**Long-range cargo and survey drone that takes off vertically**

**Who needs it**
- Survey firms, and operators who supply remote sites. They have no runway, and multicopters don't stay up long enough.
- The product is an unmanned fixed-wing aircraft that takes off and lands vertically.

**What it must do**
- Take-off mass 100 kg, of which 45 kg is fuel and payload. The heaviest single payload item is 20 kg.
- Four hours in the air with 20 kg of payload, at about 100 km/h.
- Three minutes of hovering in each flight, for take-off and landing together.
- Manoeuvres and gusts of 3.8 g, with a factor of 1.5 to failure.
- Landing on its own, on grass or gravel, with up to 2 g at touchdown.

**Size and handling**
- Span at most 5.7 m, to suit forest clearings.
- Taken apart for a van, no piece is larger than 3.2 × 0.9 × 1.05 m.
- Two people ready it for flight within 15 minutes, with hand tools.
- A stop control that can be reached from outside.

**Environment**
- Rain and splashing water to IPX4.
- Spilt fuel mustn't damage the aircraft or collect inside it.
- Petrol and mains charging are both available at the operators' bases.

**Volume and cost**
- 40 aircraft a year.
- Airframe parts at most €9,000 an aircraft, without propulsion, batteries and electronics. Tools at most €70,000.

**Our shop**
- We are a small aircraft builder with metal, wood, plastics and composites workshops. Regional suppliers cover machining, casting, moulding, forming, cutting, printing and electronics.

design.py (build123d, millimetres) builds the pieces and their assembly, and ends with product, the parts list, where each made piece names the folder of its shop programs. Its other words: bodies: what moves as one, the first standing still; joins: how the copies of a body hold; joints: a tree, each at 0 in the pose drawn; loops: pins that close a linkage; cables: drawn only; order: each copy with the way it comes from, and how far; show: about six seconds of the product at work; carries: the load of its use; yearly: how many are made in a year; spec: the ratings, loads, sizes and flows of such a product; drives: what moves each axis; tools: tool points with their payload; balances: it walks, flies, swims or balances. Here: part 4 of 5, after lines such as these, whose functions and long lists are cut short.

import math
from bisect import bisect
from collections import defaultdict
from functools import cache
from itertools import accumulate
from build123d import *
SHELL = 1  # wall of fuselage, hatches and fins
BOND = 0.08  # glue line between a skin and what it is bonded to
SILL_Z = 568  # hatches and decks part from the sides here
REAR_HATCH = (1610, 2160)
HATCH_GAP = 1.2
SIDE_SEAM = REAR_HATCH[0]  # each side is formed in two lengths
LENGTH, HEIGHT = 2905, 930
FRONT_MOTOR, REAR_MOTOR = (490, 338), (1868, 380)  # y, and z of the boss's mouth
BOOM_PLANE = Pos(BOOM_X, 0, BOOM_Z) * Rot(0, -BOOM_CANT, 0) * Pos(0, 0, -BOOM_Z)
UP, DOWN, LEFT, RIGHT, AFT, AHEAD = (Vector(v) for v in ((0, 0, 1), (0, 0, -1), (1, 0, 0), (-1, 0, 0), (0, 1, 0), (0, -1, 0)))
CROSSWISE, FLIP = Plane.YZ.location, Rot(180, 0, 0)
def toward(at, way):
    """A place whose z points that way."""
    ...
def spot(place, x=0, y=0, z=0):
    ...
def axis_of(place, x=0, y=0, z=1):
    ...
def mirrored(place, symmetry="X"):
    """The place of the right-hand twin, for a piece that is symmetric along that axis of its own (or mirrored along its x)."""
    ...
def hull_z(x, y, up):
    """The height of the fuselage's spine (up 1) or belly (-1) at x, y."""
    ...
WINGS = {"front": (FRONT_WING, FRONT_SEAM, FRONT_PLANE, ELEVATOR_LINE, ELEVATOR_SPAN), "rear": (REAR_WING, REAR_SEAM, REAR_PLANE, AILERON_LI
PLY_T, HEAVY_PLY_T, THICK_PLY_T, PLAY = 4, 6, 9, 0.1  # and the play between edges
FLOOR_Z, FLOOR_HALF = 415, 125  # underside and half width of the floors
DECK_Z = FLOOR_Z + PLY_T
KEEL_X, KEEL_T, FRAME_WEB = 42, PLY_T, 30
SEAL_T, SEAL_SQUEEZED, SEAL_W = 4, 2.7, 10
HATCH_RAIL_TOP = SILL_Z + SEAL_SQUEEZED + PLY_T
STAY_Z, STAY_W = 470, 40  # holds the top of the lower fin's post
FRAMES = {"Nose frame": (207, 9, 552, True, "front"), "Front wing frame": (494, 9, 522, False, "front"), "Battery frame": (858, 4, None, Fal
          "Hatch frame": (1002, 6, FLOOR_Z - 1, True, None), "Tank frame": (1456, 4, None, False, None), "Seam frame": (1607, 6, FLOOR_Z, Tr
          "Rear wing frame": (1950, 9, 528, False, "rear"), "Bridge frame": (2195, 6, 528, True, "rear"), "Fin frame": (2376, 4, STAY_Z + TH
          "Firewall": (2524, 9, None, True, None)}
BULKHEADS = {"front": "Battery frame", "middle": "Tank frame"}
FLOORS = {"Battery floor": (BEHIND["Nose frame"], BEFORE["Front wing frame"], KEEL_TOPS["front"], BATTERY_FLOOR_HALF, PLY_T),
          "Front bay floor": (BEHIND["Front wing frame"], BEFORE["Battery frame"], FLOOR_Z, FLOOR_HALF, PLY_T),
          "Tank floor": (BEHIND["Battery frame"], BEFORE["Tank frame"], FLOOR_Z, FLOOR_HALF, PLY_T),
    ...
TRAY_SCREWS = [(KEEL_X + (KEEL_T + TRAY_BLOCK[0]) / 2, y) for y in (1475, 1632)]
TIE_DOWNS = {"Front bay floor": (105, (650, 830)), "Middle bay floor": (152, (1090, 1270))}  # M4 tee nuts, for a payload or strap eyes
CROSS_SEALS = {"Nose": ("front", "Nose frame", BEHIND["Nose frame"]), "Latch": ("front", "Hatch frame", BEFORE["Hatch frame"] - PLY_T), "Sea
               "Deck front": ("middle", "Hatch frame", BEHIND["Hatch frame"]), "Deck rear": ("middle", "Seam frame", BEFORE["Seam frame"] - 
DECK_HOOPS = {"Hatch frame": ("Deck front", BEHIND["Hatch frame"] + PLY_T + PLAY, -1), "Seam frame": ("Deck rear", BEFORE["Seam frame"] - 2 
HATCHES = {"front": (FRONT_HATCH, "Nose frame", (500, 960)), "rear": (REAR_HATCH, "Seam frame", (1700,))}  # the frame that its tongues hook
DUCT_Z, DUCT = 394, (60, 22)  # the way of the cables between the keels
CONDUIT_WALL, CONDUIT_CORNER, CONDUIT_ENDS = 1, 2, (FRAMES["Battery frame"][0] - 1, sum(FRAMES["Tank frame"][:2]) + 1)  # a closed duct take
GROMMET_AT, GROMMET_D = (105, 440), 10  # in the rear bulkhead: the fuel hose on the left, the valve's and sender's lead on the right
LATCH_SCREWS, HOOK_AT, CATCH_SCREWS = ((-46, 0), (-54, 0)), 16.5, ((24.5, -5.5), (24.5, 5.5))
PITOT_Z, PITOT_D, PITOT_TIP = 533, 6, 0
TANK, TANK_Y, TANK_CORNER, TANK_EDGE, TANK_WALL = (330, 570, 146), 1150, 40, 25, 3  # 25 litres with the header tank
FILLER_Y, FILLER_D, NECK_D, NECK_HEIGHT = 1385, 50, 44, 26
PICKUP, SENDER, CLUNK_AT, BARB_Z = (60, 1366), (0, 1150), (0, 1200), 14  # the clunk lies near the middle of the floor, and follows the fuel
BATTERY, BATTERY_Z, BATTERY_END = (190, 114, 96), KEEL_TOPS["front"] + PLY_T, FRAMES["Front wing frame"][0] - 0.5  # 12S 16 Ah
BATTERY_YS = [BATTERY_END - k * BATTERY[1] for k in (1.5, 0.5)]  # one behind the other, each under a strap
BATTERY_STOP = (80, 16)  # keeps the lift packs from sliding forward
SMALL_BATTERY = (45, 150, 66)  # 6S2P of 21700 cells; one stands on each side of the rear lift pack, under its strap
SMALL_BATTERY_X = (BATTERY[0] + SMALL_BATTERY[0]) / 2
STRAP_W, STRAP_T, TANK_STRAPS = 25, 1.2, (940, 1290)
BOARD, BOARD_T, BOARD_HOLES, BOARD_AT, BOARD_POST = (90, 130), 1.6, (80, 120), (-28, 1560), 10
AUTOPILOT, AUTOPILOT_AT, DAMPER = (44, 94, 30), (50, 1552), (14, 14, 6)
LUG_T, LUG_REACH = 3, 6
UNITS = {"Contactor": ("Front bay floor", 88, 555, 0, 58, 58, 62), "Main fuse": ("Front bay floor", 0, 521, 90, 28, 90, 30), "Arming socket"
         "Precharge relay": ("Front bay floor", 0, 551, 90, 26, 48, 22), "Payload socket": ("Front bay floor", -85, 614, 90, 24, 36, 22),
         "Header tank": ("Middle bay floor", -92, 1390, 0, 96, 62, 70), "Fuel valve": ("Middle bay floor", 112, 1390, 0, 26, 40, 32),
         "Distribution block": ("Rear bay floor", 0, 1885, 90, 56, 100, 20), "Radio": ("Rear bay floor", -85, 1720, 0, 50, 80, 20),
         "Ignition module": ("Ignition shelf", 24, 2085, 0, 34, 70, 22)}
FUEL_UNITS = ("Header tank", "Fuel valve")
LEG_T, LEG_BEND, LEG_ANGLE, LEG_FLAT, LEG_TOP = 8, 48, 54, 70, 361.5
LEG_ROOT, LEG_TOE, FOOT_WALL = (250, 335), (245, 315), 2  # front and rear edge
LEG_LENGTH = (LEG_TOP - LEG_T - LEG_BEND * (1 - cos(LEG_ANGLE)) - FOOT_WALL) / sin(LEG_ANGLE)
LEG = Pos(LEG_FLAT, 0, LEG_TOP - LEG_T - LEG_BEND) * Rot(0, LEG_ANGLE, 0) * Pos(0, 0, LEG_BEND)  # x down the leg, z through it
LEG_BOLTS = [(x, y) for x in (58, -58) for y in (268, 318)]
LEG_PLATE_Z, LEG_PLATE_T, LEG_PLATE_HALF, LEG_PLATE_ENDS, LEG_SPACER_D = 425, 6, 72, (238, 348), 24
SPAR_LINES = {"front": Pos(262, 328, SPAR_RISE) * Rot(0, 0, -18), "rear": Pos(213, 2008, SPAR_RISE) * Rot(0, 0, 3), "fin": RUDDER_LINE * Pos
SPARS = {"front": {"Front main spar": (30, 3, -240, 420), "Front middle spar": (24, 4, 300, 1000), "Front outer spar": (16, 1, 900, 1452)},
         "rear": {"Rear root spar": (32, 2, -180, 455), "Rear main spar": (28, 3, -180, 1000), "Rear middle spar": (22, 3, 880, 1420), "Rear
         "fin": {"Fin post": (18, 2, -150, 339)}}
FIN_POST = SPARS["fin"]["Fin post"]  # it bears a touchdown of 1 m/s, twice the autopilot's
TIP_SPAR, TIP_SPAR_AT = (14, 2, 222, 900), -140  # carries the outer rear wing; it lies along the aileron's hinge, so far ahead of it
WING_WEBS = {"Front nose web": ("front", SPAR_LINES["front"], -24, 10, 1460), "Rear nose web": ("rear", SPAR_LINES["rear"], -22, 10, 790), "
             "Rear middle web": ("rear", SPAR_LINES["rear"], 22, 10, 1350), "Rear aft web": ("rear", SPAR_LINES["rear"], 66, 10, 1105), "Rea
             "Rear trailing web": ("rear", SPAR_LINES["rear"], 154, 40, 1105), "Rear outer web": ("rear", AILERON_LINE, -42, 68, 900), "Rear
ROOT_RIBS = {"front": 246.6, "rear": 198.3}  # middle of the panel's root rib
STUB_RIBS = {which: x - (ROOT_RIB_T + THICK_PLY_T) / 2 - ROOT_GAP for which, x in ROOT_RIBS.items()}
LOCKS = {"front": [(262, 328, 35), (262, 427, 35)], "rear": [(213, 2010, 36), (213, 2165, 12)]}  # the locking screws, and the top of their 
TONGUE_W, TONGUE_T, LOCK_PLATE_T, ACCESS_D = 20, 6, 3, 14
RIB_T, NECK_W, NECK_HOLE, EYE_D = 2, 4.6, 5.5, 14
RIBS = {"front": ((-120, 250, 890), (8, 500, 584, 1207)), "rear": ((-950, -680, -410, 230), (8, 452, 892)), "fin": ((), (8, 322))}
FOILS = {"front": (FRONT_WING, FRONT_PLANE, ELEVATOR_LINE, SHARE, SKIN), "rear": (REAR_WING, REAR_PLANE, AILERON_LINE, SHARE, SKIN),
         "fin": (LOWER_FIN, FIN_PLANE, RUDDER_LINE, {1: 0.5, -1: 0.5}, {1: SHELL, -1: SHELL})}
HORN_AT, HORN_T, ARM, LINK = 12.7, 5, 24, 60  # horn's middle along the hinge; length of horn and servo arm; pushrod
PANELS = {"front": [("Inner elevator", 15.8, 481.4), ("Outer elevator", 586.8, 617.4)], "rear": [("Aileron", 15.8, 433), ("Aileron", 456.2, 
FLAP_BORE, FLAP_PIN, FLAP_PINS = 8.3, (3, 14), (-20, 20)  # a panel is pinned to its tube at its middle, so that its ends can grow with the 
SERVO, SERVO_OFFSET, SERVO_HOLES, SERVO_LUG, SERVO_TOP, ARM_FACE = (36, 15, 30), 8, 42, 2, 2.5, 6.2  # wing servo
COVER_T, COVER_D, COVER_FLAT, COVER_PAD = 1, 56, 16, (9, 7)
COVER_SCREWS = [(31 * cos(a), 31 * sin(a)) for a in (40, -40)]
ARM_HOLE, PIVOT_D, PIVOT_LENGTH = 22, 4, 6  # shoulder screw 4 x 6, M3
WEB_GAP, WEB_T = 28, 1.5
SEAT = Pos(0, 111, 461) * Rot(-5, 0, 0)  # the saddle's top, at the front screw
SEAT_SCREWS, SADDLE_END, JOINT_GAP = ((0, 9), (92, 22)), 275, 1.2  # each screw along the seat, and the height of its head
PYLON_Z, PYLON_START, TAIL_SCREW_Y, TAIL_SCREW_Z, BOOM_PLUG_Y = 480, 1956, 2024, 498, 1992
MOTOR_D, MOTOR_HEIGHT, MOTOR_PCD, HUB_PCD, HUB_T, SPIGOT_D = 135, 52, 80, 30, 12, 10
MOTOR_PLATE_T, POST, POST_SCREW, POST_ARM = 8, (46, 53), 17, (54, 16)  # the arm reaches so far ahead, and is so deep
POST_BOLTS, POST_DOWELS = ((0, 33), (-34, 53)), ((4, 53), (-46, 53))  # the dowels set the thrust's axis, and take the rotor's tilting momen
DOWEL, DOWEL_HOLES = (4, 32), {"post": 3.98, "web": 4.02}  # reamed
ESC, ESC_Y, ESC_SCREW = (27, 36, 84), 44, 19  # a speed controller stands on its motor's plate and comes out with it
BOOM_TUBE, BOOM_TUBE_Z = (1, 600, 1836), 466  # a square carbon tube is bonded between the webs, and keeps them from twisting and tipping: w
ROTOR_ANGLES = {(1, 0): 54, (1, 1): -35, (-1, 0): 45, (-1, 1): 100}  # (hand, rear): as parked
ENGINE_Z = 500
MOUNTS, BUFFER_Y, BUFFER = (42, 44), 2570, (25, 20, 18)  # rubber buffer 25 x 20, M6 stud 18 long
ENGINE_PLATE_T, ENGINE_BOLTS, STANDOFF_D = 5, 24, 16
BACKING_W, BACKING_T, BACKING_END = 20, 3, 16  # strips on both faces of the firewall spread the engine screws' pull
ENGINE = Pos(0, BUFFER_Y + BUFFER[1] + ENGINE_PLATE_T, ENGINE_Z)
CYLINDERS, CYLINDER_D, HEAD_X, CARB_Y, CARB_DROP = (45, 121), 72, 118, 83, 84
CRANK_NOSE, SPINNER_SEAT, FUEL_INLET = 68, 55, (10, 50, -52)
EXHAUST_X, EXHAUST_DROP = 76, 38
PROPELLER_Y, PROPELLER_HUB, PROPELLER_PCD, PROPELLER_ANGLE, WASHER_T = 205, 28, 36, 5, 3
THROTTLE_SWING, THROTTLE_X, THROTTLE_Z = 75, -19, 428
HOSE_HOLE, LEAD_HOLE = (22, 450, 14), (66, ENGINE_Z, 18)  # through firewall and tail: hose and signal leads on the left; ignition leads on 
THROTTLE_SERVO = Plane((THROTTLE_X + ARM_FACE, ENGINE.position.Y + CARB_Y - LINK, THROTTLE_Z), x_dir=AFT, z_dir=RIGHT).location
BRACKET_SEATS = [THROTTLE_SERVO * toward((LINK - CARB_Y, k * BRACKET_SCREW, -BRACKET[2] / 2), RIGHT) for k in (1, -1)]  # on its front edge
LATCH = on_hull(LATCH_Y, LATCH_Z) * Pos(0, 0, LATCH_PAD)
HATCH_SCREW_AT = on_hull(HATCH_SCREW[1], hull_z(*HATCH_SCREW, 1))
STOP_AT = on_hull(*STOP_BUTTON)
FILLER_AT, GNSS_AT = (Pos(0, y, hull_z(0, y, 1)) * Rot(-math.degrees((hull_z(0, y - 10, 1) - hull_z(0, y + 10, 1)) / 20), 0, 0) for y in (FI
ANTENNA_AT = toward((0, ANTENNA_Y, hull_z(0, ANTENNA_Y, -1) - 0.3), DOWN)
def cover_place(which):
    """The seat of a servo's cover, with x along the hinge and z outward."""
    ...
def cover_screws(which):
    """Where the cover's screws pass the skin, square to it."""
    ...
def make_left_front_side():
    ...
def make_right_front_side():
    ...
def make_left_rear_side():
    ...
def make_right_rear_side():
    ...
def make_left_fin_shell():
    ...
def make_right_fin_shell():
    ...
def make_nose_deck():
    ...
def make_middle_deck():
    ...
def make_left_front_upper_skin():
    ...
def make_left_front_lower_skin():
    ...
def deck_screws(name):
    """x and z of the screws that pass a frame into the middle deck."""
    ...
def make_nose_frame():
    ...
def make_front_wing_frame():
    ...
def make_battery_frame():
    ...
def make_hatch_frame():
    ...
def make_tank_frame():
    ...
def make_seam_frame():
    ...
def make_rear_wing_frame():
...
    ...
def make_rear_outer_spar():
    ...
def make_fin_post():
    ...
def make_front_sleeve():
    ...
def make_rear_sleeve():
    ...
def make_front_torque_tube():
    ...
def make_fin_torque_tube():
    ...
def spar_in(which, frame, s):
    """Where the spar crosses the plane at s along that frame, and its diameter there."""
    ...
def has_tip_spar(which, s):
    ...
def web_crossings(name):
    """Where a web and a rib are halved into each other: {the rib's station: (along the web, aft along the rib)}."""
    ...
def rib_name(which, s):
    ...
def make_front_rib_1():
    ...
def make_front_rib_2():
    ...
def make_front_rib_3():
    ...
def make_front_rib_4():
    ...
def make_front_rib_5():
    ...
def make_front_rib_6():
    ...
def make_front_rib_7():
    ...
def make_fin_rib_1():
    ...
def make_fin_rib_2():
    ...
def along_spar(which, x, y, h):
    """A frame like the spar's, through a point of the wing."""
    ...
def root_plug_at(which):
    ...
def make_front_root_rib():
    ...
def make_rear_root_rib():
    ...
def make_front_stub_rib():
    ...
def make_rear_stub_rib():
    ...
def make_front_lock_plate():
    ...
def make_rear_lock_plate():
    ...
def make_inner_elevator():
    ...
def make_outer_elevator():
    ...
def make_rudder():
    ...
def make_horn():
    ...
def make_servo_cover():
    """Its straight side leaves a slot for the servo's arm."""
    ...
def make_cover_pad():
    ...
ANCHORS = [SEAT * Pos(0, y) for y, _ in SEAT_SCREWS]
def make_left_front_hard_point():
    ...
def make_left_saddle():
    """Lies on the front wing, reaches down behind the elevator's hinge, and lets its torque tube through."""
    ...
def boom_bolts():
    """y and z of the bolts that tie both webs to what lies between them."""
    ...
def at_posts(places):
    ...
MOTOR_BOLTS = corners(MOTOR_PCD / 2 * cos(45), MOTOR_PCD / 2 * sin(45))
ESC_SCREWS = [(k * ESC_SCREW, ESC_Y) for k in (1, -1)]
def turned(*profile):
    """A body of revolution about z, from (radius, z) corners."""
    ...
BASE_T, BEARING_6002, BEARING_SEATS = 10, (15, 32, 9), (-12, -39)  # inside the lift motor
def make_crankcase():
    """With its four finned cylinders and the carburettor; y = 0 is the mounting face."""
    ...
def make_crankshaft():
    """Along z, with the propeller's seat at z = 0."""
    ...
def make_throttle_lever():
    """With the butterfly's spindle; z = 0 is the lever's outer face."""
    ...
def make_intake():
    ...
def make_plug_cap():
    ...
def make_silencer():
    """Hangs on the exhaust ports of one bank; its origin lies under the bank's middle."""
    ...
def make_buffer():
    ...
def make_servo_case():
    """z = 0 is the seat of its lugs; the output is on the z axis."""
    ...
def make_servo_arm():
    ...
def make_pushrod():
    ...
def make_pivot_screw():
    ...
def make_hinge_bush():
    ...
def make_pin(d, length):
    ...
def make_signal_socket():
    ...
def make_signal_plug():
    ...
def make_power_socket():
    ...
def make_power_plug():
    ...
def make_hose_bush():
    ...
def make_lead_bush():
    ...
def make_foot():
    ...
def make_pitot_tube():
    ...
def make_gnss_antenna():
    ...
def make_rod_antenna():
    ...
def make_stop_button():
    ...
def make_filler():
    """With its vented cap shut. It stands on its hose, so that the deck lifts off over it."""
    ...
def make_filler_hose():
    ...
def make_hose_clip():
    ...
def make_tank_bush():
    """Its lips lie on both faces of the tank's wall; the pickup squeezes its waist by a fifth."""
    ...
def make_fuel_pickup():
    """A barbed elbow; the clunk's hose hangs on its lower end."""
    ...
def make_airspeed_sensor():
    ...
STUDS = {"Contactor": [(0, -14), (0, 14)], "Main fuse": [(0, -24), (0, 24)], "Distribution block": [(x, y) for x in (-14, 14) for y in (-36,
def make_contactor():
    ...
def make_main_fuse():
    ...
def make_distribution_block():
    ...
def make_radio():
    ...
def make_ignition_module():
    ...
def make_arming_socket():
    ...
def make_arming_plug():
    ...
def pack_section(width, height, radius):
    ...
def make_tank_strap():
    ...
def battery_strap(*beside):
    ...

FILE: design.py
@cache
def make_battery_strap():
    return battery_strap(pack_section(BATTERY[0] + 2 * SMALL_BATTERY[0], SMALL_BATTERY[2], 4))


# ---------------------------------------------------------------- screws and nuts
CAP_HEADS = {3: (5.5, 3, 2.5), 4: (7, 4, 3), 5: (8.5, 5, 4), 6: (10, 6, 5), 8: (13, 8, 6)}  # ISO 4762: diameter, height, key
NUTS = {"ISO10511 M3": (3, 5.5, 4), "ISO10511 M4": (4, 7, 5), "ISO7040 M6": (6, 10, 8)}  # thread, across flats, height


def socket_screw(d, length, head, key, depth):
    with BuildPart() as screw:
        add(turned((0, -length), (d * 0.42, -length), (d / 2, d * 0.08 - length), (d / 2, 0), *head, (0, head[-1][1])))
        with BuildSketch(Plane.XY.offset(head[-1][1])):
            RegularPolygon(key / 2, 6, major_radius=False)
        extrude(amount=-depth, mode=Mode.SUBTRACT)
    return screw.part


@cache
def make_cap_screw(d, length):
    across, height, key = CAP_HEADS[d]
    return socket_screw(d, length, [(across / 2, 0), (across / 2, 0.9 * height), (across / 2 - 0.1 * height, height)], key, 0.55 * height)


@cache
def make_hatch_screw():
    return socket_screw(4, 8, [(3.8, 0), (3.8, 0.4), (3, 1.5), (1.6, 2.2)], 2.5, 1.3)  # ISO 7380


def tapping_screw(length):
    with BuildPart() as screw:
        add(turned((0, -length), (0.3, -length), (1.45, 2.3 - length), (1.45, 0), (2.75, 0), (2.75, 1.4), (1.8, 2.4), (0, 2.4)))
        with Locations((0, 0, 2.4)), PolarLocations(0, 2, 0, 180):
            Box(3, 0.6, 2.4, mode=Mode.SUBTRACT)
    return screw.part


@cache
def make_tapping_screw():
    return tapping_screw(9.5)


@cache
def make_catch_screw():
    return tapping_screw(6.5)


def hexagon(d, flats, height):
    with BuildPart() as nut:
        with BuildSketch():
            RegularPolygon(flats / 2, 6, major_radius=False)
            Circle(d / 2, mode=Mode.SUBTRACT)
        extrude(amount=height)
    return nut.part


@cache
def make_nut(name):
    return hexagon(*NUTS[name])


@cache
def make_board_post():
    return hexagon(3, 5.5, BOARD_POST)


@cache
def make_washer():
    return turned((3.2, 0), (6, 0), (6, 1.6), (3.2, 1.6))  # ISO 7089 M6


@cache
def make_insert(d, length):
    return turned((d / 2, -length), (d / 2 + 0.5, -length), (d / 2 + 0.5, 0), (d / 2, 0))


# ---------------------------------------------------------------- putting it together
AT, BODIES, JOINS, JOINTS, LOOPS, DRIVES, ORDER = defaultdict(list), defaultdict(list, airframe=[]), [], [], [], [], []
HANDS = {1: "Left", -1: "Right"}
UPRIGHT = Rot(90, 0, 0)  # a frame's sketch in x and z


def listed(vector):
    return [round(v, 4) for v in vector]


class Job:
    """A run of assembly steps. Places and ways are given for the left side; a right-hand job mirrors them."""

    def __init__(self, hand=1, steps=None):
        self.hand, self.steps = hand, [] if steps is None else steps

    def own(self, vector):
        return listed((self.hand * vector.X, vector.Y, vector.Z))

    def named(self, name):
        return name.format(hand=HANDS[self.hand], other=HANDS[-self.hand])

    def copy(self, name, place, body=None, symmetry="X"):
        name = self.named(name)
        AT[name].append(place if self.hand > 0 else mirrored(place, symmetry))
        copy = f"{name}-{len(AT[name])}"
        if body:
            BODIES[body].append(copy)
        return copy

    def put(self, copies, *moves, **more):
        """moves: the way out from its place; none for what is tied on."""
        way = {"path": [self.own(m) for m in moves]} if len(moves) > 1 else {"from": self.own(moves[0].normalized()), "travel": round(moves[0].length)} if moves else {}
        self.steps.append({"put": copies, **way, **more})

    def fit(self, name, place, *moves, on=(), how="glue", body=None, symmetry="X", **more):
        copy = self.copy(name, place, body, symmetry)
        self.put([copy], *moves, **more)
        JOINS.extend([copy, other, how] for other in on)
        return copy

    def drive(self, name, places, travel=60, body=None):
        """Screws, nuts and washers, each along its own axis."""  # screws in metal threads get threadlocker, which no join says
        for place in places:
            self.fit(name, place, axis_of(place) * travel, body=body)

    def take(self, group, name, *moves, **more):
        self.steps.append({"group": name, "steps": group.steps})
        self.put(["@" + name], *moves, **more)

    def hinge(self, name, place, on="airframe", moves=None, way=1, **more):
        JOINTS.append({"name": name, "type": "hinge", "on": on, "moves": moves or name, "at": self.own(place.position), "axis": self.own(axis_of(place) * way), **more})


SHOP, SIDES = Job(1, ORDER), [Job(hand, ORDER) for hand in HANDS]


def fit_servo(job, name, place, swing=0, rib=None):
    """A servo in its window; gives its case and its arm. A rib is too thin for a thread, and has nuts bonded to its back."""
    holes = [place * Pos(SERVO_OFFSET + k * SERVO_HOLES / 2, 0) for k in (1, -1)]
    for hole in holes if rib else ():
        job.fit("Lock nut M3", hole * Pos(0, 0, -RIB_T) * FLIP * Rot(0, 0, 90), axis_of(place) * -20, on=[rib])
    pair = [job.copy("Servo case", place, None, "Y"), job.copy("Servo arm", place * Rot(0, 0, swing), f"{name} servo")]
    job.put(pair, axis_of(place) * 40)
    job.drive("Screw M3x8" if rib else "Screw M3x5", [hole * Pos(0, 0, SERVO_LUG) for hole in holes], 20)
    return pair


def fit_rod(job, name, servo, lever, pair, span, *moves):
    """Links a servo's arm to a lever of the same length; servo and lever: the faces of both, turned as they stand."""
    first, second = (place * Pos(0, -ARM) for place in (servo, lever))
    way = job.hand if name.endswith("aileron") else 1
    job.fit("Pushrod", Plane(spot(first, z=PIVOT_LENGTH / 2), x_dir=second.position - first.position, z_dir=axis_of(first)).location, *moves, body=f"{name} rod", symmetry="Z")
    job.drive("Pivot screw", [first], 14, f"{name} servo")
    job.drive("Pivot screw", [second], 14, name)
    job.hinge(name, lever, way=job.hand * way, range=span)
    job.hinge(f"{name} servo", servo, way=job.hand * way)
    job.hinge(f"{name} rod", first, f"{name} servo")
    LOOPS.append({"between": [f"{name} rod", name], "at": job.own(second.position), "axis": job.own(axis_of(second))})
    DRIVES.append({"joint": name, "by": pair, "rated": 1.5, "peak": 3, "speed": 400})


def hinge_place(which, s, u=0):
    """Across a hinge line: x aft, y up, z along it."""
    return FOILS[which][1] * FOILS[which][2] * Pos(s, u) * CROSSWISE


def spar_place(which):
    return FOILS[which][1] * SPAR_LINES[which] * CROSSWISE


def fit_rib(job, which, s, spars):
    d = spar_in(which, FOILS[which][2], s)[1]
    return job.fit(rib_name(which, s), hinge_place(which, s), axis_of(spar_place(which)) * (min(SPARS[which].values())[3] + 400), on=[spars[d]] if d else [], symmetry="Z")


def fit_surface(job, which, name, ribs):
    """Bushes, horn and panels go between the ribs, and the torque tube through all of them. It is pinned dry, so that all comes apart again."""
    hinged, line = RIBS[which][1], hinge_place(which, 0)
    along, aft = axis_of(line), axis_of(line, 1, 0, 0)
    pair = fit_servo(job, name, hinge_place(which, hinged[0] + RIB_T / 2, -LINK), rib=ribs[hinged[0]])
    for k, s in enumerate(hinged):
        place = hinge_place(which, s) * (FLIP if k % 2 or s == hinged[-1] else Pos()) * Pos(0, 0, RIB_T / 2)
        job.fit("Hinge bush", place, axis_of(place) * 10, aft * 60, on=[ribs[s]], how="press")
    horn = job.fit("Horn", hinge_place(which, HORN_AT), aft * 60, body=name)
    panels = [job.fit(panel, hinge_place(which, s), aft * 60, body=name, symmetry="Y") for panel, s, _ in PANELS[which]]
    tube = job.fit(f"{which.capitalize()} torque tube", line, along * (hinged[-1] + 50), body=name, symmetry="Y")
    job.fit("Horn pin", hinge_place(which, HORN_AT, -6) * Rot(0, 90, 0), aft * 30, on=[horn], how="press", body=name)
    for panel, (_, start, length) in zip(panels, PANELS[which]):
        for s in FLAP_PINS:
            place = hinge_place(which, start + length / 2 + s) * Pos(0, FLAP_PIN[1] / 2) * UPRIGHT
            job.fit("Flap pin", place, axis_of(place) * -30, on=[tube, panel], how="press", body=name)
    return pair


def link_surface(job, which, name, pair, skin):
    """The pushrod, and the cover over the servo."""
    face, plane = HORN_AT + HORN_T / 2, FOILS[which][1]
    seat, screws = plane * cover_place(which), [plane * place for place in cover_screws(which)]
    for place, (x, y) in zip(screws, COVER_SCREWS):
        job.fit("Cover pad", place * Pos(0, 0, -FOILS[which][4][-1] - BOND), axis_of(seat, 0, 0, -1), axis_of(seat, -x / 2, -y / 2, 0), axis_of(seat) * 40, on=[skin])
    job.fit("Servo cover", seat, axis_of(seat) * 30, symmetry="Y")
    job.drive("Tapping screw", [place * Pos(0, 0, (seat.position - place.position).dot(axis_of(seat)) + COVER_T) for place in screws], 30)
    fit_rod(job, name, hinge_place(which, face, -LINK), hinge_place(which, face), pair, [-20, 20], axis_of(hinge_place(which, 0), 0, -40, 0))


def fit_unit(name):
    for place in unit_places(name):
        SHOP.put([SHOP.copy(name, place), *([SHOP.copy("Arming plug", place * Pos(0, 0, UNITS[name][6]))] if name == "Arming socket" else [])], UP * 300)
        SHOP.drive("Screw M4x8" if name in FUEL_UNITS else "Screw M4x12", [place * lug * Pos(0, 0, LUG_T) for lug in lug_holes(name)])
        SHOP.drive("Lock nut M4", [place * lug * Pos(0, 0, -PLY_T) * FLIP for lug in lug_holes(name) if name not in FUEL_UNITS])
        for x, y in STUDS.get(name, ()):
            SHOP.fit("Terminal boot", place * Pos(x, y, UNITS[name][6]), UP * 40, on=[f"{name}-1"], how="press")


def fit_bay_floor(name, on):
    """Its tee nuts are pressed in first, from below."""
    bench, z = Job(), FLOORS[name][2]
    board = bench.fit(name, Pos(0, 0, z), UP * 50)
    for x, y in tee_nuts(name):
        bench.fit("Tee nut", Pos(x, y, z), DOWN * 20, on=[board], how="press")
    SHOP.take(bench, name.lower(), UP * 400)
    JOINS.extend([board, other, "glue"] for other in on)


BOARD_PLACE = Pos(*BOARD_AT, DECK_Z + BOARD_POST)
AUTOPILOT_PLACE = Pos(*AUTOPILOT_AT, DECK_Z + DAMPER[2])
AIRSPEED_PLACE = Pos(26, sum(FRAMES["Nose frame"][:2]) + 13, PITOT_Z - 6)
TANK_TOP = DECK_Z + TANK[2]
CLUNK_PLACE = toward((*CLUNK_AT, DECK_Z + TANK_WALL + 8), AFT)


def fit_fuel():
    """All of it is reached from above while the middle deck is off."""
    SHOP.fit("Clunk", CLUNK_PLACE, UP * 5, AFT * (FILLER_Y - CLUNK_AT[1] - 13), UP * 300, on=["Tank-1"], how="rests")
    for name, at in (("Fuel pickup", PICKUP), ("Level sender", SENDER)):
        bush = SHOP.fit("Tank bush", Pos(*at, TANK_TOP), UP * 30, on=["Tank-1"], how="press")
        SHOP.fit(name, Pos(*at, TANK_TOP), UP * 200, on=[bush], how="press")
    hose, top = SHOP.fit("Filler hose", Pos(0, FILLER_Y, TANK_TOP), UP * 60, on=["Tank-1"], how="press"), Pos(FILLER_AT.position)
    for place in (Pos(0, FILLER_Y, TANK_TOP + 12), top * Pos(0, 0, -28)):
        SHOP.fit("Hose clip", place, UP * 140, on=[hose], how="clamp")
    SHOP.fit("Filler", top, UP * 60, on=[hose], how="press")
    for name in FUEL_UNITS:
        fit_unit(name)

def build_skeleton():
    """Frames are halved onto the keels, and the tank and its floor go in among them; the other floors and equipment follow while all is open."""
    keels = [job.fit("Keel", Pos(KEEL_X, 0, 0) * CROSSWISE, LEFT * 100, symmetry="Z") for job in SIDES[:1]]
    for name, (y, thick, *_) in FRAMES.items():
        if name == "Tank frame":
            SHOP.fit("Tank floor", Pos(0, 0, FLOOR_Z), AFT * 150, UP * 400, on=keels)
            SHOP.fit("Tank", Pos(0, TANK_Y, DECK_Z + TANK[2] / 2), AFT * 150, UP * 400)
        SHOP.fit(name, Pos(0, y + thick / 2, 0) * UPRIGHT, UP * 300, on=keels)
        if name == "Tank frame":
            SHOP.fit("Conduit", Plane((0, CONDUIT_ENDS[0], DUCT_Z), x_dir=LEFT, z_dir=AFT).location, AFT * 650, UP * 300, on=[f"{n}-1" for n in BULKHEADS.values()])
        if len(keels) == 1:
            keels.append(SIDES[1].fit("Keel", Pos(KEEL_X, 0, 0) * CROSSWISE, DOWN * 300, on=[f"{name}-1"], symmetry="Z"))
    for name, (_, _, z, *_) in FLOORS.items():
        if name not in ("Tank floor", "Avionics tray", *TIE_DOWNS):
            SHOP.fit(name, Pos(0, 0, z), UP * 400, on=keels)
    fit_bay_floor("Front bay floor", keels)
    SHOP.fit("Post stay", Pos(0, 0, STAY_Z), AHEAD * 10, UP * 15, AHEAD * 150, UP * 300, on=["Fin frame-1", "Firewall-1"])
    SHOP.fit("Battery stop", Pos(0, BATTERY_YS[0] - (BATTERY[1] + BATTERY_STOP[1]) / 2 - 0.5, BATTERY_Z), UP * 300, on=["Battery floor-1"])
    for y in TANK_STRAPS:
        SHOP.fit("Tank strap", Pos(0, y, 0) * UPRIGHT, in_place="tied", on=["Tank-1", "Tank floor-1"], how="tie")
    for name in (name for name in UNITS if name not in FUEL_UNITS):
        fit_unit(name)
    SHOP.fit("Airspeed sensor", AIRSPEED_PLACE, AFT * 20, UP * 200, on=["Nose frame-1"])
    SHOP.fit("Leg plate", Pos(0, 0, LEG_PLATE_Z), LEFT * 300, on=keels)
    SHOP.fit("Hatch bridge", Pos(), UP * 100, on=["Bridge frame-1"])
    sleeve = SHOP.fit("Rear sleeve", sleeve_legs()[0], UP * 300, on=keels)
    for job, keel in zip(SIDES, keels):
        for x, y in TRAY_SCREWS:
            seat = job.fit("Tray block", Pos(x, y, FLOOR_Z), UP * 300, on=[keel])
            job.fit("Insert M4x8", Pos(x, y, FLOOR_Z), UP * 30, on=[seat], how="press")  # all inserts are knurled and set in hot
        job.fit("Bulkhead grommet", toward((GROMMET_AT[0], FRAMES["Tank frame"][0] + PLY_T, GROMMET_AT[1]), AFT), AFT * 30, UP * 300, on=["Tank frame-1"], how="press")
        job.fit("Insert M4x8", HATCH_SCREW_AT * Pos(0, 0, -2), axis_of(HATCH_SCREW_AT) * 30, on=["Hatch bridge-1"], how="press")
        job.fit("Sill rail", Pos(0, 0, SILL_Z - HEAVY_PLY_T / 2), LEFT * 150, on=[f"{name}-1" for name in FRAMES], symmetry="Z")
        for which, (_, _, plane, *_) in WINGS.items():
            bench, name, out = Job(job.hand), which.capitalize(), axis_of(spar_place(which))
            rib = bench.fit(f"{name} stub rib", plane * Pos(STUB_RIBS[which], 0, 0) * CROSSWISE, out * 40, symmetry="Z")
            bench.fit("Signal socket" if which == "front" else "Power socket", plane * root_plug_at(which) * CROSSWISE, out * 60, on=[rib])
            for x, y, top in LOCKS[which]:
                bench.fit(f"{name} tongue", plane * along_spar(which, x, y, top - TONGUE_T / 2), out * -60, on=[rib], symmetry="Z")
            job.take(bench, job.named("{hand} " + f"{which} root").lower(), axis_of(plane, 80, 0, 0))
            JOINS.extend([rib, f"{n}-1", "glue"] for n, row in FRAMES.items() if row[4] == which)
            if which == "front":
                job.fit("Front sleeve", spar_place(which), out * 300, on=[rib, keel], symmetry="Y")
            else:
                JOINS.append([rib, sleeve, "glue"])
    fit_bay_floor("Middle bay floor", ["Sill rail-1", "Sill rail-2"])
    for name, (_, frame_name, y) in CROSS_SEALS.items():
        SHOP.fit(f"{name} ledge", Pos(0, y + PLY_T / 2, 0) * UPRIGHT, UP * 200, on=[f"{frame_name}-1"])
    fit_fuel()
    for job in SIDES:
        for face, way in ((FRAMES["Firewall"][0], AHEAD), (sum(FRAMES["Firewall"][:2]), AFT)):
            job.fit("Backing strip", Plane((MOUNTS[0], face, ENGINE_Z), x_dir=LEFT, z_dir=way).location, way * 40, on=["Firewall-1"])
    post = SHOP.fit("Fin post", spar_place("fin"), axis_of(spar_place("fin")) * 200, on=["Tail floor-1", "Post stay-1"])
    ribs = {s: fit_rib(SHOP, "fin", s, {FIN_POST[0]: post}) for s in RIBS["fin"][1]}
    return fit_surface(SHOP, "fin", "rudder", ribs)


def frames_between(y0, y1):
    return [f"{name}-1" for name, (y, thick, *_) in FRAMES.items() if y0 < y + thick and y < y1]


def build_engine():
    """On four rubber buffers; the throttle stands at idle. It is started on the ground, with a starter held to the spinner."""
    mounts, (wall, thick, *_) = [Pos(x, 0, ENGINE_Z + z) for x, z in corners(*MOUNTS)], FRAMES["Firewall"]
    aft = lambda places, y, turn=Pos(): [place * Pos(0, y, 0) * Rot(-90, 0, 0) * turn for place in places]
    SHOP.drive("Engine standoff", aft(mounts, wall + thick + BACKING_T))
    for place in aft(mounts, wall - BACKING_T, FLIP):
        SHOP.fit("Screw M6x25", place, AHEAD * 40, UP * 200)
    SHOP.drive("Buffer", aft(mounts, BUFFER_Y))
    bench, shaft = Job(), ENGINE * Pos(0, PROPELLER_Y, 0) * Rot(0, -PROPELLER_ANGLE, 0) * Rot(-90, 0, 0)
    arm, lever = (THROTTLE_SERVO * Pos(x, 0, ARM_FACE) * Rot(0, 0, -THROTTLE_SWING / 2) for x in (0, LINK))
    unit = [bench.copy("Crankcase", ENGINE), bench.copy("Crankshaft", shaft, "pusher"), bench.copy("Throttle lever", lever, "throttle"), bench.copy("Intake", ENGINE * Pos(0, CARB_Y, -CARB_DROP) * FLIP),
            *(job.copy("Silencer", ENGINE * Pos(EXHAUST_X, CARB_Y, -EXHAUST_DROP)) for job in SIDES),
            *(job.copy("Plug cap", ENGINE * toward((HEAD_X, y, 0), LEFT)) for job in SIDES for y in CYLINDERS)]
    bench.put(unit, UP * 100)
    bench.fit("Engine plate", ENGINE * UPRIGHT, AHEAD * 40)
    bench.drive("Screw M6x12", aft([Pos(x, 0, ENGINE_Z + z) for x, z in corners(ENGINE_BOLTS, ENGINE_BOLTS)], BUFFER_Y + BUFFER[1], FLIP))
    control = Job()
    control.fit("Throttle bracket", THROTTLE_SERVO, DOWN * 60)
    throttle = fit_servo(control, "throttle", THROTTLE_SERVO, -THROTTLE_SWING / 2)
    bench.take(control, "throttle servo", DOWN * 120)
    bench.drive("Screw M3x10", [seat * Pos(0, 0, ENGINE_PLATE_T) for seat in BRACKET_SEATS], 30)
    fit_rod(bench, "throttle", arm, lever, throttle, [0, THROTTLE_SWING], RIGHT * 10, DOWN * 120)
    SHOP.take(bench, "engine", AFT * 200)
    SHOP.drive("Screw M6x10", aft(mounts, ENGINE.position.Y), 250)
    SHOP.hinge("pusher", shaft)
    DRIVES.append({"joint": "pusher", "by": unit[:2], "rated": 17, "peak": 20, "speed": 45000})
    return shaft


def build_fuselage():
    rudder = build_skeleton()
    tape = SHOP.fit("Belly tape", Pos(), DOWN * 100)
    for job in SIDES:
        # the wing roots are bonded to their stub ribs with filled epoxy, so that skin and frames share the wings' pull
        rail, keel, front_rib, rear_rib = (f"{name}-{1 + (job.hand < 0)}" for name in ("Sill rail", "Keel", "Front stub rib", "Rear stub rib"))
        members = [rail, keel, tape]
        front = job.fit("{hand} front side", Pos(), LEFT * 300, on=[*frames_between(0, SIDE_SEAM), *members, front_rib, *["Left front side-1"] * (job.hand < 0)])
        job.fit("{hand} rear side", Pos(), LEFT * 300, on=[*frames_between(SIDE_SEAM, LENGTH), *members, rear_rib, front, "Fin rib 1-1", "Fin rib 2-1", *["Left rear side-1"] * (job.hand < 0)])
    sides = {which: [f"{hand} {which} side-1" for hand in HANDS.values()] for which in WINGS}
    link_surface(SHOP, "fin", "rudder", rudder, sides["rear"][1])
    SHOP.fit("Fin shoe", Pos(), axis_of(spar_place("fin")) * 60, on=["Fin post-1", *sides["rear"]])
    bolts = [Pos(x, y, 0) for x, y in LEG_BOLTS]
    for place in bolts:
        SHOP.fit("Leg spacer", place * Pos(0, 0, LEG_TOP), DOWN * 100)
    SHOP.fit("Leg bow", Pos(), DOWN * 60)
    SHOP.drive("Screw M6x90", [place * Pos(0, 0, LEG_TOP - LEG_T) * FLIP for place in bolts], 120)
    SHOP.drive("Washer", [place * Pos(0, 0, LEG_PLATE_Z + LEG_PLATE_T) for place in bolts], 300)
    SHOP.drive("Lock nut M6", [place * Pos(0, 0, LEG_PLATE_Z + LEG_PLATE_T + 1.6) for place in bolts], 300)
    for job in SIDES:
        job.fit("Foot", LEG * Pos(LEG_LENGTH, sum(LEG_TOE) / 2, 0), axis_of(LEG, 40, 0, 0), on=["Leg bow-1"], symmetry="Y")
    for job, name, (x, z, _) in ((SHOP, "Hose bush", HOSE_HOLE), *((job, "Lead bush", LEAD_HOLE) for job in SIDES)):
        job.fit(name, toward((x, FRAMES["Firewall"][0], z), AFT), AHEAD * 50, LEFT * (40 - x), UP * 200, on=["Firewall-1"])
    shaft = build_engine()
    for job in SIDES:
        job.fit("{hand} fin shell", Pos(), LEFT * 200, on=[*frames_between(REAR_HATCH[1], LENGTH), job.named("{hand} rear side-1"), *["Left fin shell-1"] * (job.hand < 0)])
    SHOP.fit("Nose deck", Pos(), UP * 100, on=["Nose frame-1", *sides["front"]])
    # antennas and stop button are bedded in sealant and drawn tight by their own panel nuts
    SHOP.fit("Pitot tube", toward((0, PITOT_TIP, PITOT_Z), AFT), AHEAD * 260, on=["Nose frame-1"])
    SHOP.fit("Rod antenna", ANTENNA_AT, DOWN * 40, on=sides["rear"])
    SIDES[1].fit("Stop button", STOP_AT, axis_of(STOP_AT) * 60, on=sides["front"][1:])
    return shaft


def build_wing(job, which):
    """A panel is built on its spar, closed with its two skins in their forming tools, plugged in and locked."""
    bench, name, plane = Job(job.hand), which.capitalize(), WINGS[which][2]
    surface, out, up = job.named("{hand} " + ("elevator" if which == "front" else "aileron")).lower(), axis_of(spar_place(which)), axis_of(plane)
    spars, last = {}, []
    for spar, (d, *_) in SPARS[which].items():
        last = [bench.fit(spar, spar_place(which), out * 650, on=last)]
        spars[d] = last[0]
    main = spars[max(spars)]
    root = bench.fit(f"{name} root rib", plane * Pos(ROOT_RIBS[which], 0, 0) * CROSSWISE, out * -300, on=[main], symmetry="Z")
    bench.fit("Signal plug" if which == "front" else "Power plug", plane * root_plug_at(which) * CROSSWISE, out * 40, on=[root])
    for x, y, top in LOCKS[which]:
        bench.fit(f"{name} lock plate", plane * along_spar(which, x, y, top + LOCK_PLATE_T / 2), out * 40, on=[root], symmetry="Z")
    ribs, after = {}, RIBS["front"][1][1] if which == "front" else RIBS["rear"][0][2]
    for s in sorted(sum(RIBS[which], ())):
        ribs[s] = fit_rib(bench, which, s, spars)
        if s == after:
            hard = bench.fit("{hand} " + f"{which} hard point", plane, out * 1200, on=[spars[sorted(spars)[-2]]])
    if which == "rear":
        line = hinge_place(which, 0, TIP_SPAR_AT)
        bench.fit("Tip spar", line, axis_of(line) * 750, on=[copy for s, copy in ribs.items() if has_tip_spar(which, s)])
    webs = [bench.fit(web, plane * line * Pos(0, aft, -line.position.Z) * UPRIGHT, up * 90, on=[ribs[s] for s in web_crossings(web)], symmetry="Z")
            for web, (wing, line, aft, *_) in WING_WEBS.items() if wing == which]
    pair = fit_surface(bench, which, surface, ribs)
    seat = axis_of(BOOM_PLANE * SEAT)
    if which == "front":
        bench.fit("Anchor nut", BOOM_PLANE * ANCHORS[0], seat * -60, on=[hard])
    inside = [root, hard, *ribs.values(), *webs]
    lower = bench.fit("{hand} " + f"{which} lower skin", plane, up * -80, on=inside)
    inside.append(bench.fit("{hand} " + f"{which} edge tape", plane, up * 80, on=[lower]))
    if which == "rear":
        pylon = bench.fit("{hand} pylon", BOOM_PLANE, up * -40, on=[lower])
        bench.fit("Limiter", BOOM_PLANE * Pos(0, TAIL_SCREW_Y, PYLON_Z), axis_of(BOOM_PLANE) * 60, on=[hard, pylon])
        bench.fit("Boom socket", BOOM_PLANE * Pos(0, BOOM_PLUG_Y, PYLON_Z), axis_of(BOOM_PLANE) * 60, on=[pylon])
    upper = bench.fit("{hand} " + f"{which} upper skin", plane, up * 80, on=[*inside, lower])
    if which == "front":
        saddle = bench.fit("{hand} saddle", BOOM_PLANE, seat * 60, on=[upper])
        bench.fit("Anchor nut", BOOM_PLANE * ANCHORS[1], seat * -60, on=[saddle])
    link_surface(bench, which, surface, pair, lower)
    job.take(bench, job.named("{hand} " + f"{which} wing").lower(), out * 300)
    job.drive("Screw M6x10", [plane * Pos(x, y, top + LOCK_PLATE_T) for x, y, top in LOCKS[which]])


def motor_place(rear):
    return BOOM_PLANE * Pos(0, *(FRONT_MOTOR, REAR_MOTOR)[rear])


def rotor_name(job, rear):
    return job.named("{hand} " + ("rear" if rear else "front") + " rotor").lower()


def rotor_place(job, rear):
    return motor_place(rear) * Rot(0, 0, job.hand * ROTOR_ANGLES[job.hand, rear])


def build_boom(job):
    """Two webs bolted over blocks and posts, and bonded to the tube; skins and caps round them; last the motors, each with its speed controller.
    The wings yield fore and aft by a millimetre to 20 N, so a hand brings the screws' holes into line; the plug's insert floats."""
    bench, side, up = Job(job.hand), axis_of(BOOM_PLANE, 1, 0, 0), axis_of(BOOM_PLANE)
    web = lambda k: bench.fit("Boom web", BOOM_PLANE * Pos(k * (WEB_GAP + WEB_T) / 2, 0, 0) * CROSSWISE, side * 60 * k, symmetry="Z")
    across = lambda x: [BOOM_PLANE * Pos(x, y, z) * Rot(0, math.copysign(90, x), 0) for y, z in boom_bolts()]
    webs = [web(-1)]
    for name, place in (("Nose block", BOOM_PLANE * SEAT), ("Tail block", BOOM_PLANE)):
        bench.fit(name, place * CROSSWISE, side * 60, symmetry="Z")
    posts = [bench.fit("Motor post", motor_place(rear) * CROSSWISE, side * 60, symmetry="Z") for rear in (0, 1)]
    tube = bench.fit("Boom tube", BOOM_PLANE * Plane((0, BOOM_TUBE[1], BOOM_TUBE_Z), x_dir=LEFT, z_dir=AFT).location, side * 60, on=webs)
    webs.append(web(1))
    JOINS.append([webs[1], tube, "glue"])
    for k, (y, z) in enumerate(at_posts(POST_DOWELS)):
        bench.fit("Dowel", BOOM_PLANE * Pos(-DOWEL[1] / 2, y, z) * CROSSWISE, side * 60, on=[posts[k // len(POST_DOWELS)]], how="press")
    bench.drive("Screw M4x40", across(WEB_GAP / 2 + WEB_T))
    bench.drive("Lock nut M4", across(-WEB_GAP / 2 - WEB_T), 30)
    halves, tapes = {}, [bench.fit(name, BOOM_PLANE, up * way) for name, way in (("Boom spine tape", 60), ("Boom belly tape", -60))]
    for which in WINGS:
        halves[which] = [bench.fit("{hand} " + f"{which} boom half", BOOM_PLANE, side * 100, on=[webs[1], *tapes])]
        halves[which].append(bench.fit("{other} " + f"{which} boom half", BOOM_PLANE, side * -100, on=[webs[0], *tapes, *halves[which]]))
    bench.fit("Boom nose", BOOM_PLANE, axis_of(BOOM_PLANE * SEAT, 0, -300, 0), on=halves["front"])
    bench.fit("Boom tail", BOOM_PLANE, AFT * 150, on=halves["rear"])
    bench.fit("Boom plug", BOOM_PLANE * Pos(0, BOOM_PLUG_Y, PYLON_Z), up * 60, on=webs)
    bench.fit("Boom band", BOOM_PLANE, in_place="wound", on=halves["front"] + halves["rear"])
    for rear in (0, 1):
        pod, place, name = Job(job.hand), motor_place(rear), rotor_name(job, rear)
        unit = [pod.copy("Motor stator", place), pod.copy("Motor bell", rotor_place(job, rear), name), pod.copy("Motor winding", place),
                *(pod.copy("Motor bearing", place * Pos(0, 0, z)) for z in BEARING_SEATS)]
        pod.put(unit, up * -100)
        pod.fit("Motor plate", place, up * 40)
        pod.drive("Screw M6x16", [place * Pos(x, y, MOTOR_PLATE_T) for x, y in MOTOR_BOLTS])
        pod.fit("Speed controller", place * Pos(0, ESC_Y, MOTOR_PLATE_T), up * 40)
        pod.drive("Screw M4x10", [place * Pos(x, y, MOTOR_PLATE_T + LUG_T) for x, y in ESC_SCREWS], 100)
        bench.take(pod, name.replace("rotor", "motor"), up * -120)
        bench.drive("Screw M6x60", [place * Pos(0, k * POST_SCREW, MOTOR_PLATE_T + POST[1]) for k in (1, -1)], 200)
        job.hinge(name, place, way=job.hand * (1 - 2 * rear))
        DRIVES.append({"joint": name, "by": unit[:2], "rated": 12, "peak": 22, "speed": 25200})
    tilt = {"at": job.own(spot(BOOM_PLANE, 0, 700, PYLON_Z + 3)), "axis": job.own(side * job.hand), "angle": -0.6}  # the plug leaves its socket
    job.take(bench, job.named("{hand} boom").lower(), LEFT * 1700, turn=tilt)
    for name, (y, z) in zip(("Screw M6x30", "Screw M6x35"), SEAT_SCREWS):
        job.drive(name, [BOOM_PLANE * SEAT * Pos(0, y, z)])
    job.drive("Screw M8x30", [BOOM_PLANE * Pos(0, TAIL_SCREW_Y, TAIL_SCREW_Z)])


def bolt_circle(place, circle, count):
    return [place * Rot(0, 0, 360 * (k + 0.5) / count) * Pos(circle / 2, 0) for k in range(count)]


def fit_blades(shaft):
    for job in SIDES:
        for rear in (0, 1):
            seat, name = rotor_place(job, rear) * Pos(0, 0, -MOTOR_HEIGHT), rotor_name(job, rear)
            job.fit("CCW rotor" if job.hand * (1 - 2 * rear) > 0 else "CW rotor", seat, axis_of(seat) * -30, body=name)
            job.drive("Rotor clamp", [seat * Pos(0, 0, -HUB_T) * FLIP], 30, name)
            job.drive("Screw M4x25", bolt_circle(seat * Pos(0, 0, -HUB_T - WASHER_T) * FLIP, HUB_PCD, 4), 40, name)
    face = shaft * Pos(0, 0, PROPELLER_HUB + WASHER_T)
    SHOP.fit("Pusher propeller", shaft * FLIP, AFT * 100, body="pusher")
    SHOP.drive("Propeller washer", [shaft * Pos(0, 0, PROPELLER_HUB)], 60, "pusher")
    SHOP.drive("Screw M5x40", bolt_circle(face, PROPELLER_PCD, 6), 80, "pusher")
    SHOP.drive("Spinner", [face], 60, "pusher")
    SHOP.drive("Screw M5x30", [face * Pos(0, 0, SPINNER_SEAT)], 60, "pusher")


def line_hatch(bench, which, skin, hoops):
    """Hoops, wall, rails and seals are bonded into a hatch; hoops: {name: its front face}. Gives their copies."""
    name, upright = which.capitalize(), lambda y: Pos(0, y + PLY_T / 2, 0) * UPRIGHT
    wall = {f"{name} wall": FRAMES[BULKHEADS[which]][0]} if which in BULKHEADS else {}
    bows = [bench.fit(hoop, upright(y), DOWN * 150, on=[skin]) for hoop, y in {**hoops, **wall}.items()]
    for job in (Job(hand, bench.steps) for hand in HANDS):
        rail = job.fit(f"{name} hatch rail", Pos(0, 0, HATCH_RAIL_TOP - PLY_T / 2), DOWN * 30, on=[skin, *bows], symmetry="Z")
        job.fit(f"{name} hatch seal", Pos(0, 0, HATCH_RAIL_TOP - PLY_T - SEAL_T / 2), DOWN * 30, on=[rail], symmetry="Z")
    for y in wall.values():
        bench.fit(f"{name} wall seal", Pos(0, y + PLY_T / 2, HATCH_RAIL_TOP - PLY_T - SEAL_T / 2), DOWN * 30, on=bows[-1:])
    for end, (hatch, _, y) in CROSS_SEALS.items():
        if hatch == which:
            bench.fit(f"{end} seal", upright(y), DOWN * 150, on=[skin])
    return bows


def fit_deck():
    """It comes down over the filler, and is screwed from the openings of both hatches."""
    bench = Job()
    skin = bench.fit("Middle deck", Pos(), UP * 100)
    hoops = line_hatch(bench, "middle", skin, {f"{name} hoop": y for name, y, _ in DECK_HOOPS.values()})
    bench.fit("Filler grommet", FILLER_AT * Pos(0, 0, -(SHELL + 1.5) / 2 + 0.2), axis_of(FILLER_AT) * 40, on=[skin])
    bench.fit("GNSS antenna", GNSS_AT, axis_of(GNSS_AT) * 40, on=[skin])
    screws = []
    for hoop, (name, (_, y, way)) in zip(hoops, DECK_HOOPS.items()):
        for x, z in deck_screws(name):
            bench.fit("Lock nut M4", toward((x, y + PLY_T * (way < 0), z), AFT * -way), AFT * -30 * way, on=[hoop])
            screws.append(toward((x, FRAMES[name][0] + FRAMES[name][1] * (way > 0), z), AFT * way))
    SHOP.take(bench, "middle deck", UP * 200)
    SHOP.drive("Screw M4x20", screws, 40)


def fit_hatch(which):
    """Its tongues go under the frame ahead, and it swings down onto its seals. The gap behind the rear hatch stays open as the tail's vent."""
    bench, name, ((start, _), _, hoops) = Job(), which.capitalize(), HATCHES[which]
    line_hatch(bench, which, bench.fit(f"{name} hatch", Pos(), UP * 100), dict(zip((f"{name} hoop", "Latch hoop"), hoops)))
    SHOP.take(bench, f"{which} hatch", AFT * 11, UP * 200, turn={"at": listed((0, start + HATCH_GAP, hull_z(0, start, 1) - 5)), "axis": [1, 0, 0], "angle": 7})


def fit_tray():
    """Board and autopilot go in and come out together, through the rear hatch."""
    bench, posts = Job(), [BOARD_PLACE * Pos(x, y) for x, y in corners(BOARD_HOLES[0] / 2, BOARD_HOLES[1] / 2)]
    tray = bench.fit("Avionics tray", Pos(0, 0, FLOOR_Z), UP * 50)
    for place in posts:
        bench.fit("Board post", place * Pos(0, 0, -BOARD_POST), UP * 50)
        bench.drive("Screw M3x8", [place * Pos(0, 0, -BOARD_POST - PLY_T) * FLIP])
    bench.fit("Power board", BOARD_PLACE, UP * 50)
    bench.drive("Screw M3x5", [place * Pos(0, 0, BOARD_T) for place in posts])
    dampers = [bench.fit("Damper", Pos(*AUTOPILOT_AT, DECK_Z) * Pos(x, y), UP * 50, on=[tray]) for x, y in corners(13, 36)]
    bench.fit("Autopilot", AUTOPILOT_PLACE, UP * 50, on=dampers)
    SHOP.take(bench, "avionics", AFT * 5, UP * 30, AFT * 190, UP * 300)
    for job in SIDES:
        job.drive("Screw M4x12", [Pos(x, y, DECK_Z) for x, y in TRAY_SCREWS], 300)


def close_up():
    """Avionics, middle deck, batteries, hatches and latches."""
    fit_tray()
    fit_deck()
    packs = [SHOP.fit("Lift battery", Pos(0, y, BATTERY_Z), UP * 300) for y in BATTERY_YS]
    packs += [job.fit("Avionics battery", Pos(SMALL_BATTERY_X, BATTERY_END - SMALL_BATTERY[1] / 2, BATTERY_Z), UP * 200) for job in SIDES]
    for name, y, held in zip(("Front battery strap", "Battery strap"), BATTERY_YS, (packs[:1], packs[1:])):
        SHOP.fit(name, Pos(0, y, 0) * UPRIGHT, in_place="tied", on=[*held, "Battery floor-1"], how="tie")
    for which in HATCHES:
        fit_hatch(which)
    out, screws = axis_of(LATCH) * 30, lambda holes: [LATCH * Pos(x, y, 1) for x, y in holes]
    for job in SIDES:
        job.drive("Hatch screw", [HATCH_SCREW_AT], 30)
        job.fit("{hand} catch pad", LATCH, out, on=["Front hatch-1"])
        job.fit("Catch plate", LATCH, out, symmetry="Y")
        job.drive("Catch screw", screws(CATCH_SCREWS), 30)
        job.fit("{hand} latch pad", LATCH, out, on=[job.named("{hand} front side-1")])
        latch = [job.copy(f"Latch {part}", LATCH, symmetry="Y") for part in ("base", "lever", "bail")]
        job.put(latch, axis_of(LATCH, 3, 0, 0), out)
        job.drive("Tapping screw", screws(LATCH_SCREWS), 30)


PROPELLER_SEAT = build_fuselage()
for side in SIDES:
    build_wing(side, "front")
    build_wing(side, "rear")
for side in SIDES:
    build_boom(side)
fit_blades(PROPELLER_SEAT)
close_up()

if __name__ == "__main__":
    assembly = Compound(children=[
        *[place * make_keel() for place in AT["Keel"]],  # Keel
        *[place * make_nose_frame() for place in AT["Nose frame"]],  # Nose frame
        *[place * make_front_wing_frame() for place in AT["Front wing frame"]],  # Front wing frame
        *[place * make_battery_frame() for place in AT["Battery frame"]],  # Battery frame
        *[place * make_hatch_frame() for place in AT["Hatch frame"]],  # Hatch frame
        *[place * make_tank_floor() for place in AT["Tank floor"]],  # Tank floor
        *[place * make_tank() for place in AT["Tank"]],  # Tank
        *[place * make_tank_frame() for place in AT["Tank frame"]],  # Tank frame
        *[place * make_seam_frame() for place in AT["Seam frame"]],  # Seam frame
        *[place * make_rear_wing_frame() for place in AT["Rear wing frame"]],  # Rear wing frame
        *[place * make_bridge_frame() for place in AT["Bridge frame"]],  # Bridge frame
        *[place * make_fin_frame() for place in AT["Fin frame"]],  # Fin frame
        *[place * make_firewall() for place in AT["Firewall"]],  # Firewall
        *[place * make_front_bay_floor() for place in AT["Front bay floor"]],  # Front bay floor
        *[place * make_battery_floor() for place in AT["Battery floor"]],  # Battery floor
        *[place * make_rear_bay_floor() for place in AT["Rear bay floor"]],  # Rear bay floor
        *[place * make_ignition_shelf() for place in AT["Ignition shelf"]],  # Ignition shelf
        *[place * make_tail_floor() for place in AT["Tail floor"]],  # Tail floor
        *[place * make_post_stay() for place in AT["Post stay"]],  # Post stay
        *[place * make_battery_stop() for place in AT["Battery stop"]],  # Battery stop
        *[place * make_tank_strap() for place in AT["Tank strap"]],  # Tank strap
        *[place * make_tank_bush() for place in AT["Tank bush"]],  # Tank bush
        *[place * make_fuel_pickup() for place in AT["Fuel pickup"]],  # Fuel pickup
        *[place * make_filler_hose() for place in AT["Filler hose"]],  # Filler hose
        *[place * make_hose_clip() for place in AT["Hose clip"]],  # Hose clip
        *[place * make_contactor() for place in AT["Contactor"]],  # Contactor
        *[place * make_cap_screw(4, 12) for place in AT["Screw M4x12"]],  # Screw M4x12

        *[place * make_nut("ISO10511 M4") for place in AT["Lock nut M4"]],  # Lock nut M4
        *[place * make_main_fuse() for place in AT["Main fuse"]],  # Main fuse
        *[place * make_arming_socket() for place in AT["Arming socket"]],  # Arming socket
        *[place * make_arming_plug() for place in AT["Arming plug"]],  # Arming plug
        *[place * make_distribution_block() for place in AT["Distribution block"]],  # Distribution block
        *[place * make_radio() for place in AT["Radio"]],  # Radio
        *[place * make_ignition_module() for place in AT["Ignition module"]],  # Ignition module
        *[place * make_airspeed_sensor() for place in AT["Airspeed sensor"]],  # Airspeed sensor
        *[place * make_leg_plate() for place in AT["Leg plate"]],  # Leg plate
        *[place * make_hatch_bridge() for place in AT["Hatch bridge"]],  # Hatch bridge
        *[place * make_tray_block() for place in AT["Tray block"]],  # Tray block
        *[place * make_insert(4, 8) for place in AT["Insert M4x8"]],  # Insert M4x8
        *[place * make_sill_rail() for place in AT["Sill rail"]],  # Sill rail
        *[place * make_front_stub_rib() for place in AT["Front stub rib"]],  # Front stub rib
        *[place * make_front_sleeve() for place in AT["Front sleeve"]],  # Front sleeve
        *[place * make_signal_socket() for place in AT["Signal socket"]],  # Signal socket
        *[place * make_rear_stub_rib() for place in AT["Rear stub rib"]],  # Rear stub rib
        *[place * make_rear_sleeve() for place in AT["Rear sleeve"]],  # Rear sleeve
        *[place * make_power_socket() for place in AT["Power socket"]],  # Power socket
        *[place * make_nose_ledge() for place in AT["Nose ledge"]],  # Nose ledge
        *[place * make_latch_ledge() for place in AT["Latch ledge"]],  # Latch ledge
        *[place * make_seam_ledge() for place in AT["Seam ledge"]],  # Seam ledge
        *[place * make_middle_bay_floor() for place in AT["Middle bay floor"]],  # Middle bay floor
        *[place * make_fin_post() for place in AT["Fin post"]],  # Fin post
        *[place * make_fin_rib_1() for place in AT["Fin rib 1"]],  # Fin rib 1
        *[place * make_fin_rib_2() for place in AT["Fin rib 2"]],  # Fin rib 2
        *[place * make_nut("ISO10511 M3") for place in AT["Lock nut M3"]],  # Lock nut M3
        *[place * make_servo_case() for place in AT["Servo case"]],  # Servo case
        *[place * make_servo_arm() for place in AT["Servo arm"]],  # Servo arm
        *[place * make_cap_screw(3, 8) for place in AT["Screw M3x8"]],  # Screw M3x8
        *[place * make_hinge_bush() for place in AT["Hinge bush"]],  # Hinge bush
        *[place * make_horn() for place in AT["Horn"]],  # Horn
        *[place * make_rudder() for place in AT["Rudder"]],  # Rudder
        *[place * make_fin_torque_tube() for place in AT["Fin torque tube"]],  # Fin torque tube
        *[place * make_pin(2, 12) for place in AT["Horn pin"]],  # Horn pin
        *[place * make_left_front_side() for place in AT["Left front side"]],  # Left front side
        *[place * make_left_rear_side() for place in AT["Left rear side"]],  # Left rear side
        *[place * make_right_front_side() for place in AT["Right front side"]],  # Right front side
        *[place * make_right_rear_side() for place in AT["Right rear side"]],  # Right rear side
        *[place * make_cover_pad() for place in AT["Cover pad"]],  # Cover pad
        *[place * make_servo_cover() for place in AT["Servo cover"]],  # Servo cover
        *[place * make_tapping_screw() for place in AT["Tapping screw"]],  # Tapping screw
        *[place * make_pushrod() for place in AT["Pushrod"]],  # Pushrod
        *[place * make_pivot_screw() for place in AT["Pivot screw"]],  # Pivot screw
        *[place * make_fin_shoe() for place in AT["Fin shoe"]],  # Fin shoe
        *[place * make_leg_spacer() for place in AT["Leg spacer"]],  # Leg spacer
        *[place * make_leg_bow() for place in AT["Leg bow"]],  # Leg bow
        *[place * make_cap_screw(6, 90) for place in AT["Screw M6x90"]],  # Screw M6x90
        *[place * make_washer() for place in AT["Washer"]],  # Washer
        *[place * make_nut("ISO7040 M6") for place in AT["Lock nut M6"]],  # Lock nut M6
        *[place * make_foot() for place in AT["Foot"]],  # Foot
        *[place * make_hose_bush() for place in AT["Hose bush"]],  # Hose bush
        *[place * make_lead_bush() for place in AT["Lead bush"]],  # Lead bush
        *[place * make_engine_standoff() for place in AT["Engine standoff"]],  # Engine standoff
        *[place * make_buffer() for place in AT["Buffer"]],  # Buffer
        *[place * make_crankcase() for place in AT["Crankcase"]],  # Crankcase
        *[place * make_crankshaft() for place in AT["Crankshaft"]],  # Crankshaft
        *[place * make_throttle_lever() for place in AT["Throttle lever"]],  # Throttle lever
        *[place * make_intake() for place in AT["Intake"]],  # Intake
        *[place * make_silencer() for place in AT["Silencer"]],  # Silencer
        *[place * make_plug_cap() for place in AT["Plug cap"]],  # Plug cap
        *[place * make_engine_plate() for place in AT["Engine plate"]],  # Engine plate
        *[place * make_cap_screw(6, 12) for place in AT["Screw M6x12"]],  # Screw M6x12
        *[place * make_throttle_bracket() for place in AT["Throttle bracket"]],  # Throttle bracket
        *[place * make_cap_screw(3, 5) for place in AT["Screw M3x5"]],  # Screw M3x5
        *[place * make_cap_screw(3, 10) for place in AT["Screw M3x10"]],  # Screw M3x10
        *[place * make_cap_screw(6, 10) for place in AT["Screw M6x10"]],  # Screw M6x10
        *[place * make_left_fin_shell() for place in AT["Left fin shell"]],  # Left fin shell
        *[place * make_right_fin_shell() for place in AT["Right fin shell"]],  # Right fin shell
        *[place * make_nose_deck() for place in AT["Nose deck"]],  # Nose deck
        *[place * make_middle_deck() for place in AT["Middle deck"]],  # Middle deck
        *[place * make_filler() for place in AT["Filler"]],  # Filler
        *[place * make_gnss_antenna() for place in AT["GNSS antenna"]],  # GNSS antenna
        *[place * make_pitot_tube() for place in AT["Pitot tube"]],  # Pitot tube
        *[place * make_rod_antenna() for place in AT["Rod antenna"]],  # Rod antenna
        *[place * make_stop_button() for place in AT["Stop button"]],  # Stop button
        *[place * make_front_main_spar() for place in AT["Front main spar"]],  # Front main spar
        *[place * make_front_middle_spar() for place in AT["Front middle spar"]],  # Front middle spar
        *[place * make_front_outer_spar() for place in AT["Front outer spar"]],  # Front outer spar
        *[place * make_front_root_rib() for place in AT["Front root rib"]],  # Front root rib
        *[place * make_signal_plug() for place in AT["Signal plug"]],  # Signal plug
        *[place * make_front_lock_plate() for place in AT["Front lock plate"]],  # Front lock plate
        *[place * make_front_rib_1() for place in AT["Front rib 1"]],  # Front rib 1
        *[place * make_front_rib_2() for place in AT["Front rib 2"]],  # Front rib 2
        *[place * make_front_rib_3() for place in AT["Front rib 3"]],  # Front rib 3
        *[place * make_front_rib_4() for place in AT["Front rib 4"]],  # Front rib 4
        *[place * make_left_front_hard_point() for place in AT["Left front hard point"]],  # Left front hard point
        *[place * make_front_rib_5() for place in AT["Front rib 5"]],  # Front rib 5
        *[place * make_front_rib_6() for place in AT["Front rib 6"]],  # Front rib 6
        *[place * make_front_rib_7() for place in AT["Front rib 7"]],  # Front rib 7
        *[place * make_inner_elevator() for place in AT["Inner elevator"]],  # Inner elevator
        *[place * make_outer_elevator() for place in AT["Outer elevator"]],  # Outer elevator
        *[place * make_front_torque_tube() for place in AT["Front torque tube"]],  # Front torque tube
        *[place * make_left_front_lower_skin() for place in AT["Left front lower skin"]],  # Left front lower skin
        *[place * make_left_front_upper_skin() for place in AT["Left front upper skin"]],  # Left front upper skin
        *[place * make_left_saddle() for place in AT["Left saddle"]],  # Left saddle
        *[place * make_rear_main_spar() for place in AT["Rear main spar"]],  # Rear main spar
        *[place * make_rear_middle_spar() for place in AT["Rear middle spar"]],  # Rear middle spar
        *[place * make_rear_outer_spar() for place in AT["Rear outer spar"]],  # Rear outer spar
        *[place * make_rear_root_rib() for place in AT["Rear root rib"]],  # Rear root rib
        *[place * make_power_plug() for place in AT["Power plug"]],  # Power plug
        *[place * make_rear_lock_plate() for place in AT["Rear lock plate"]],  # Rear lock plate
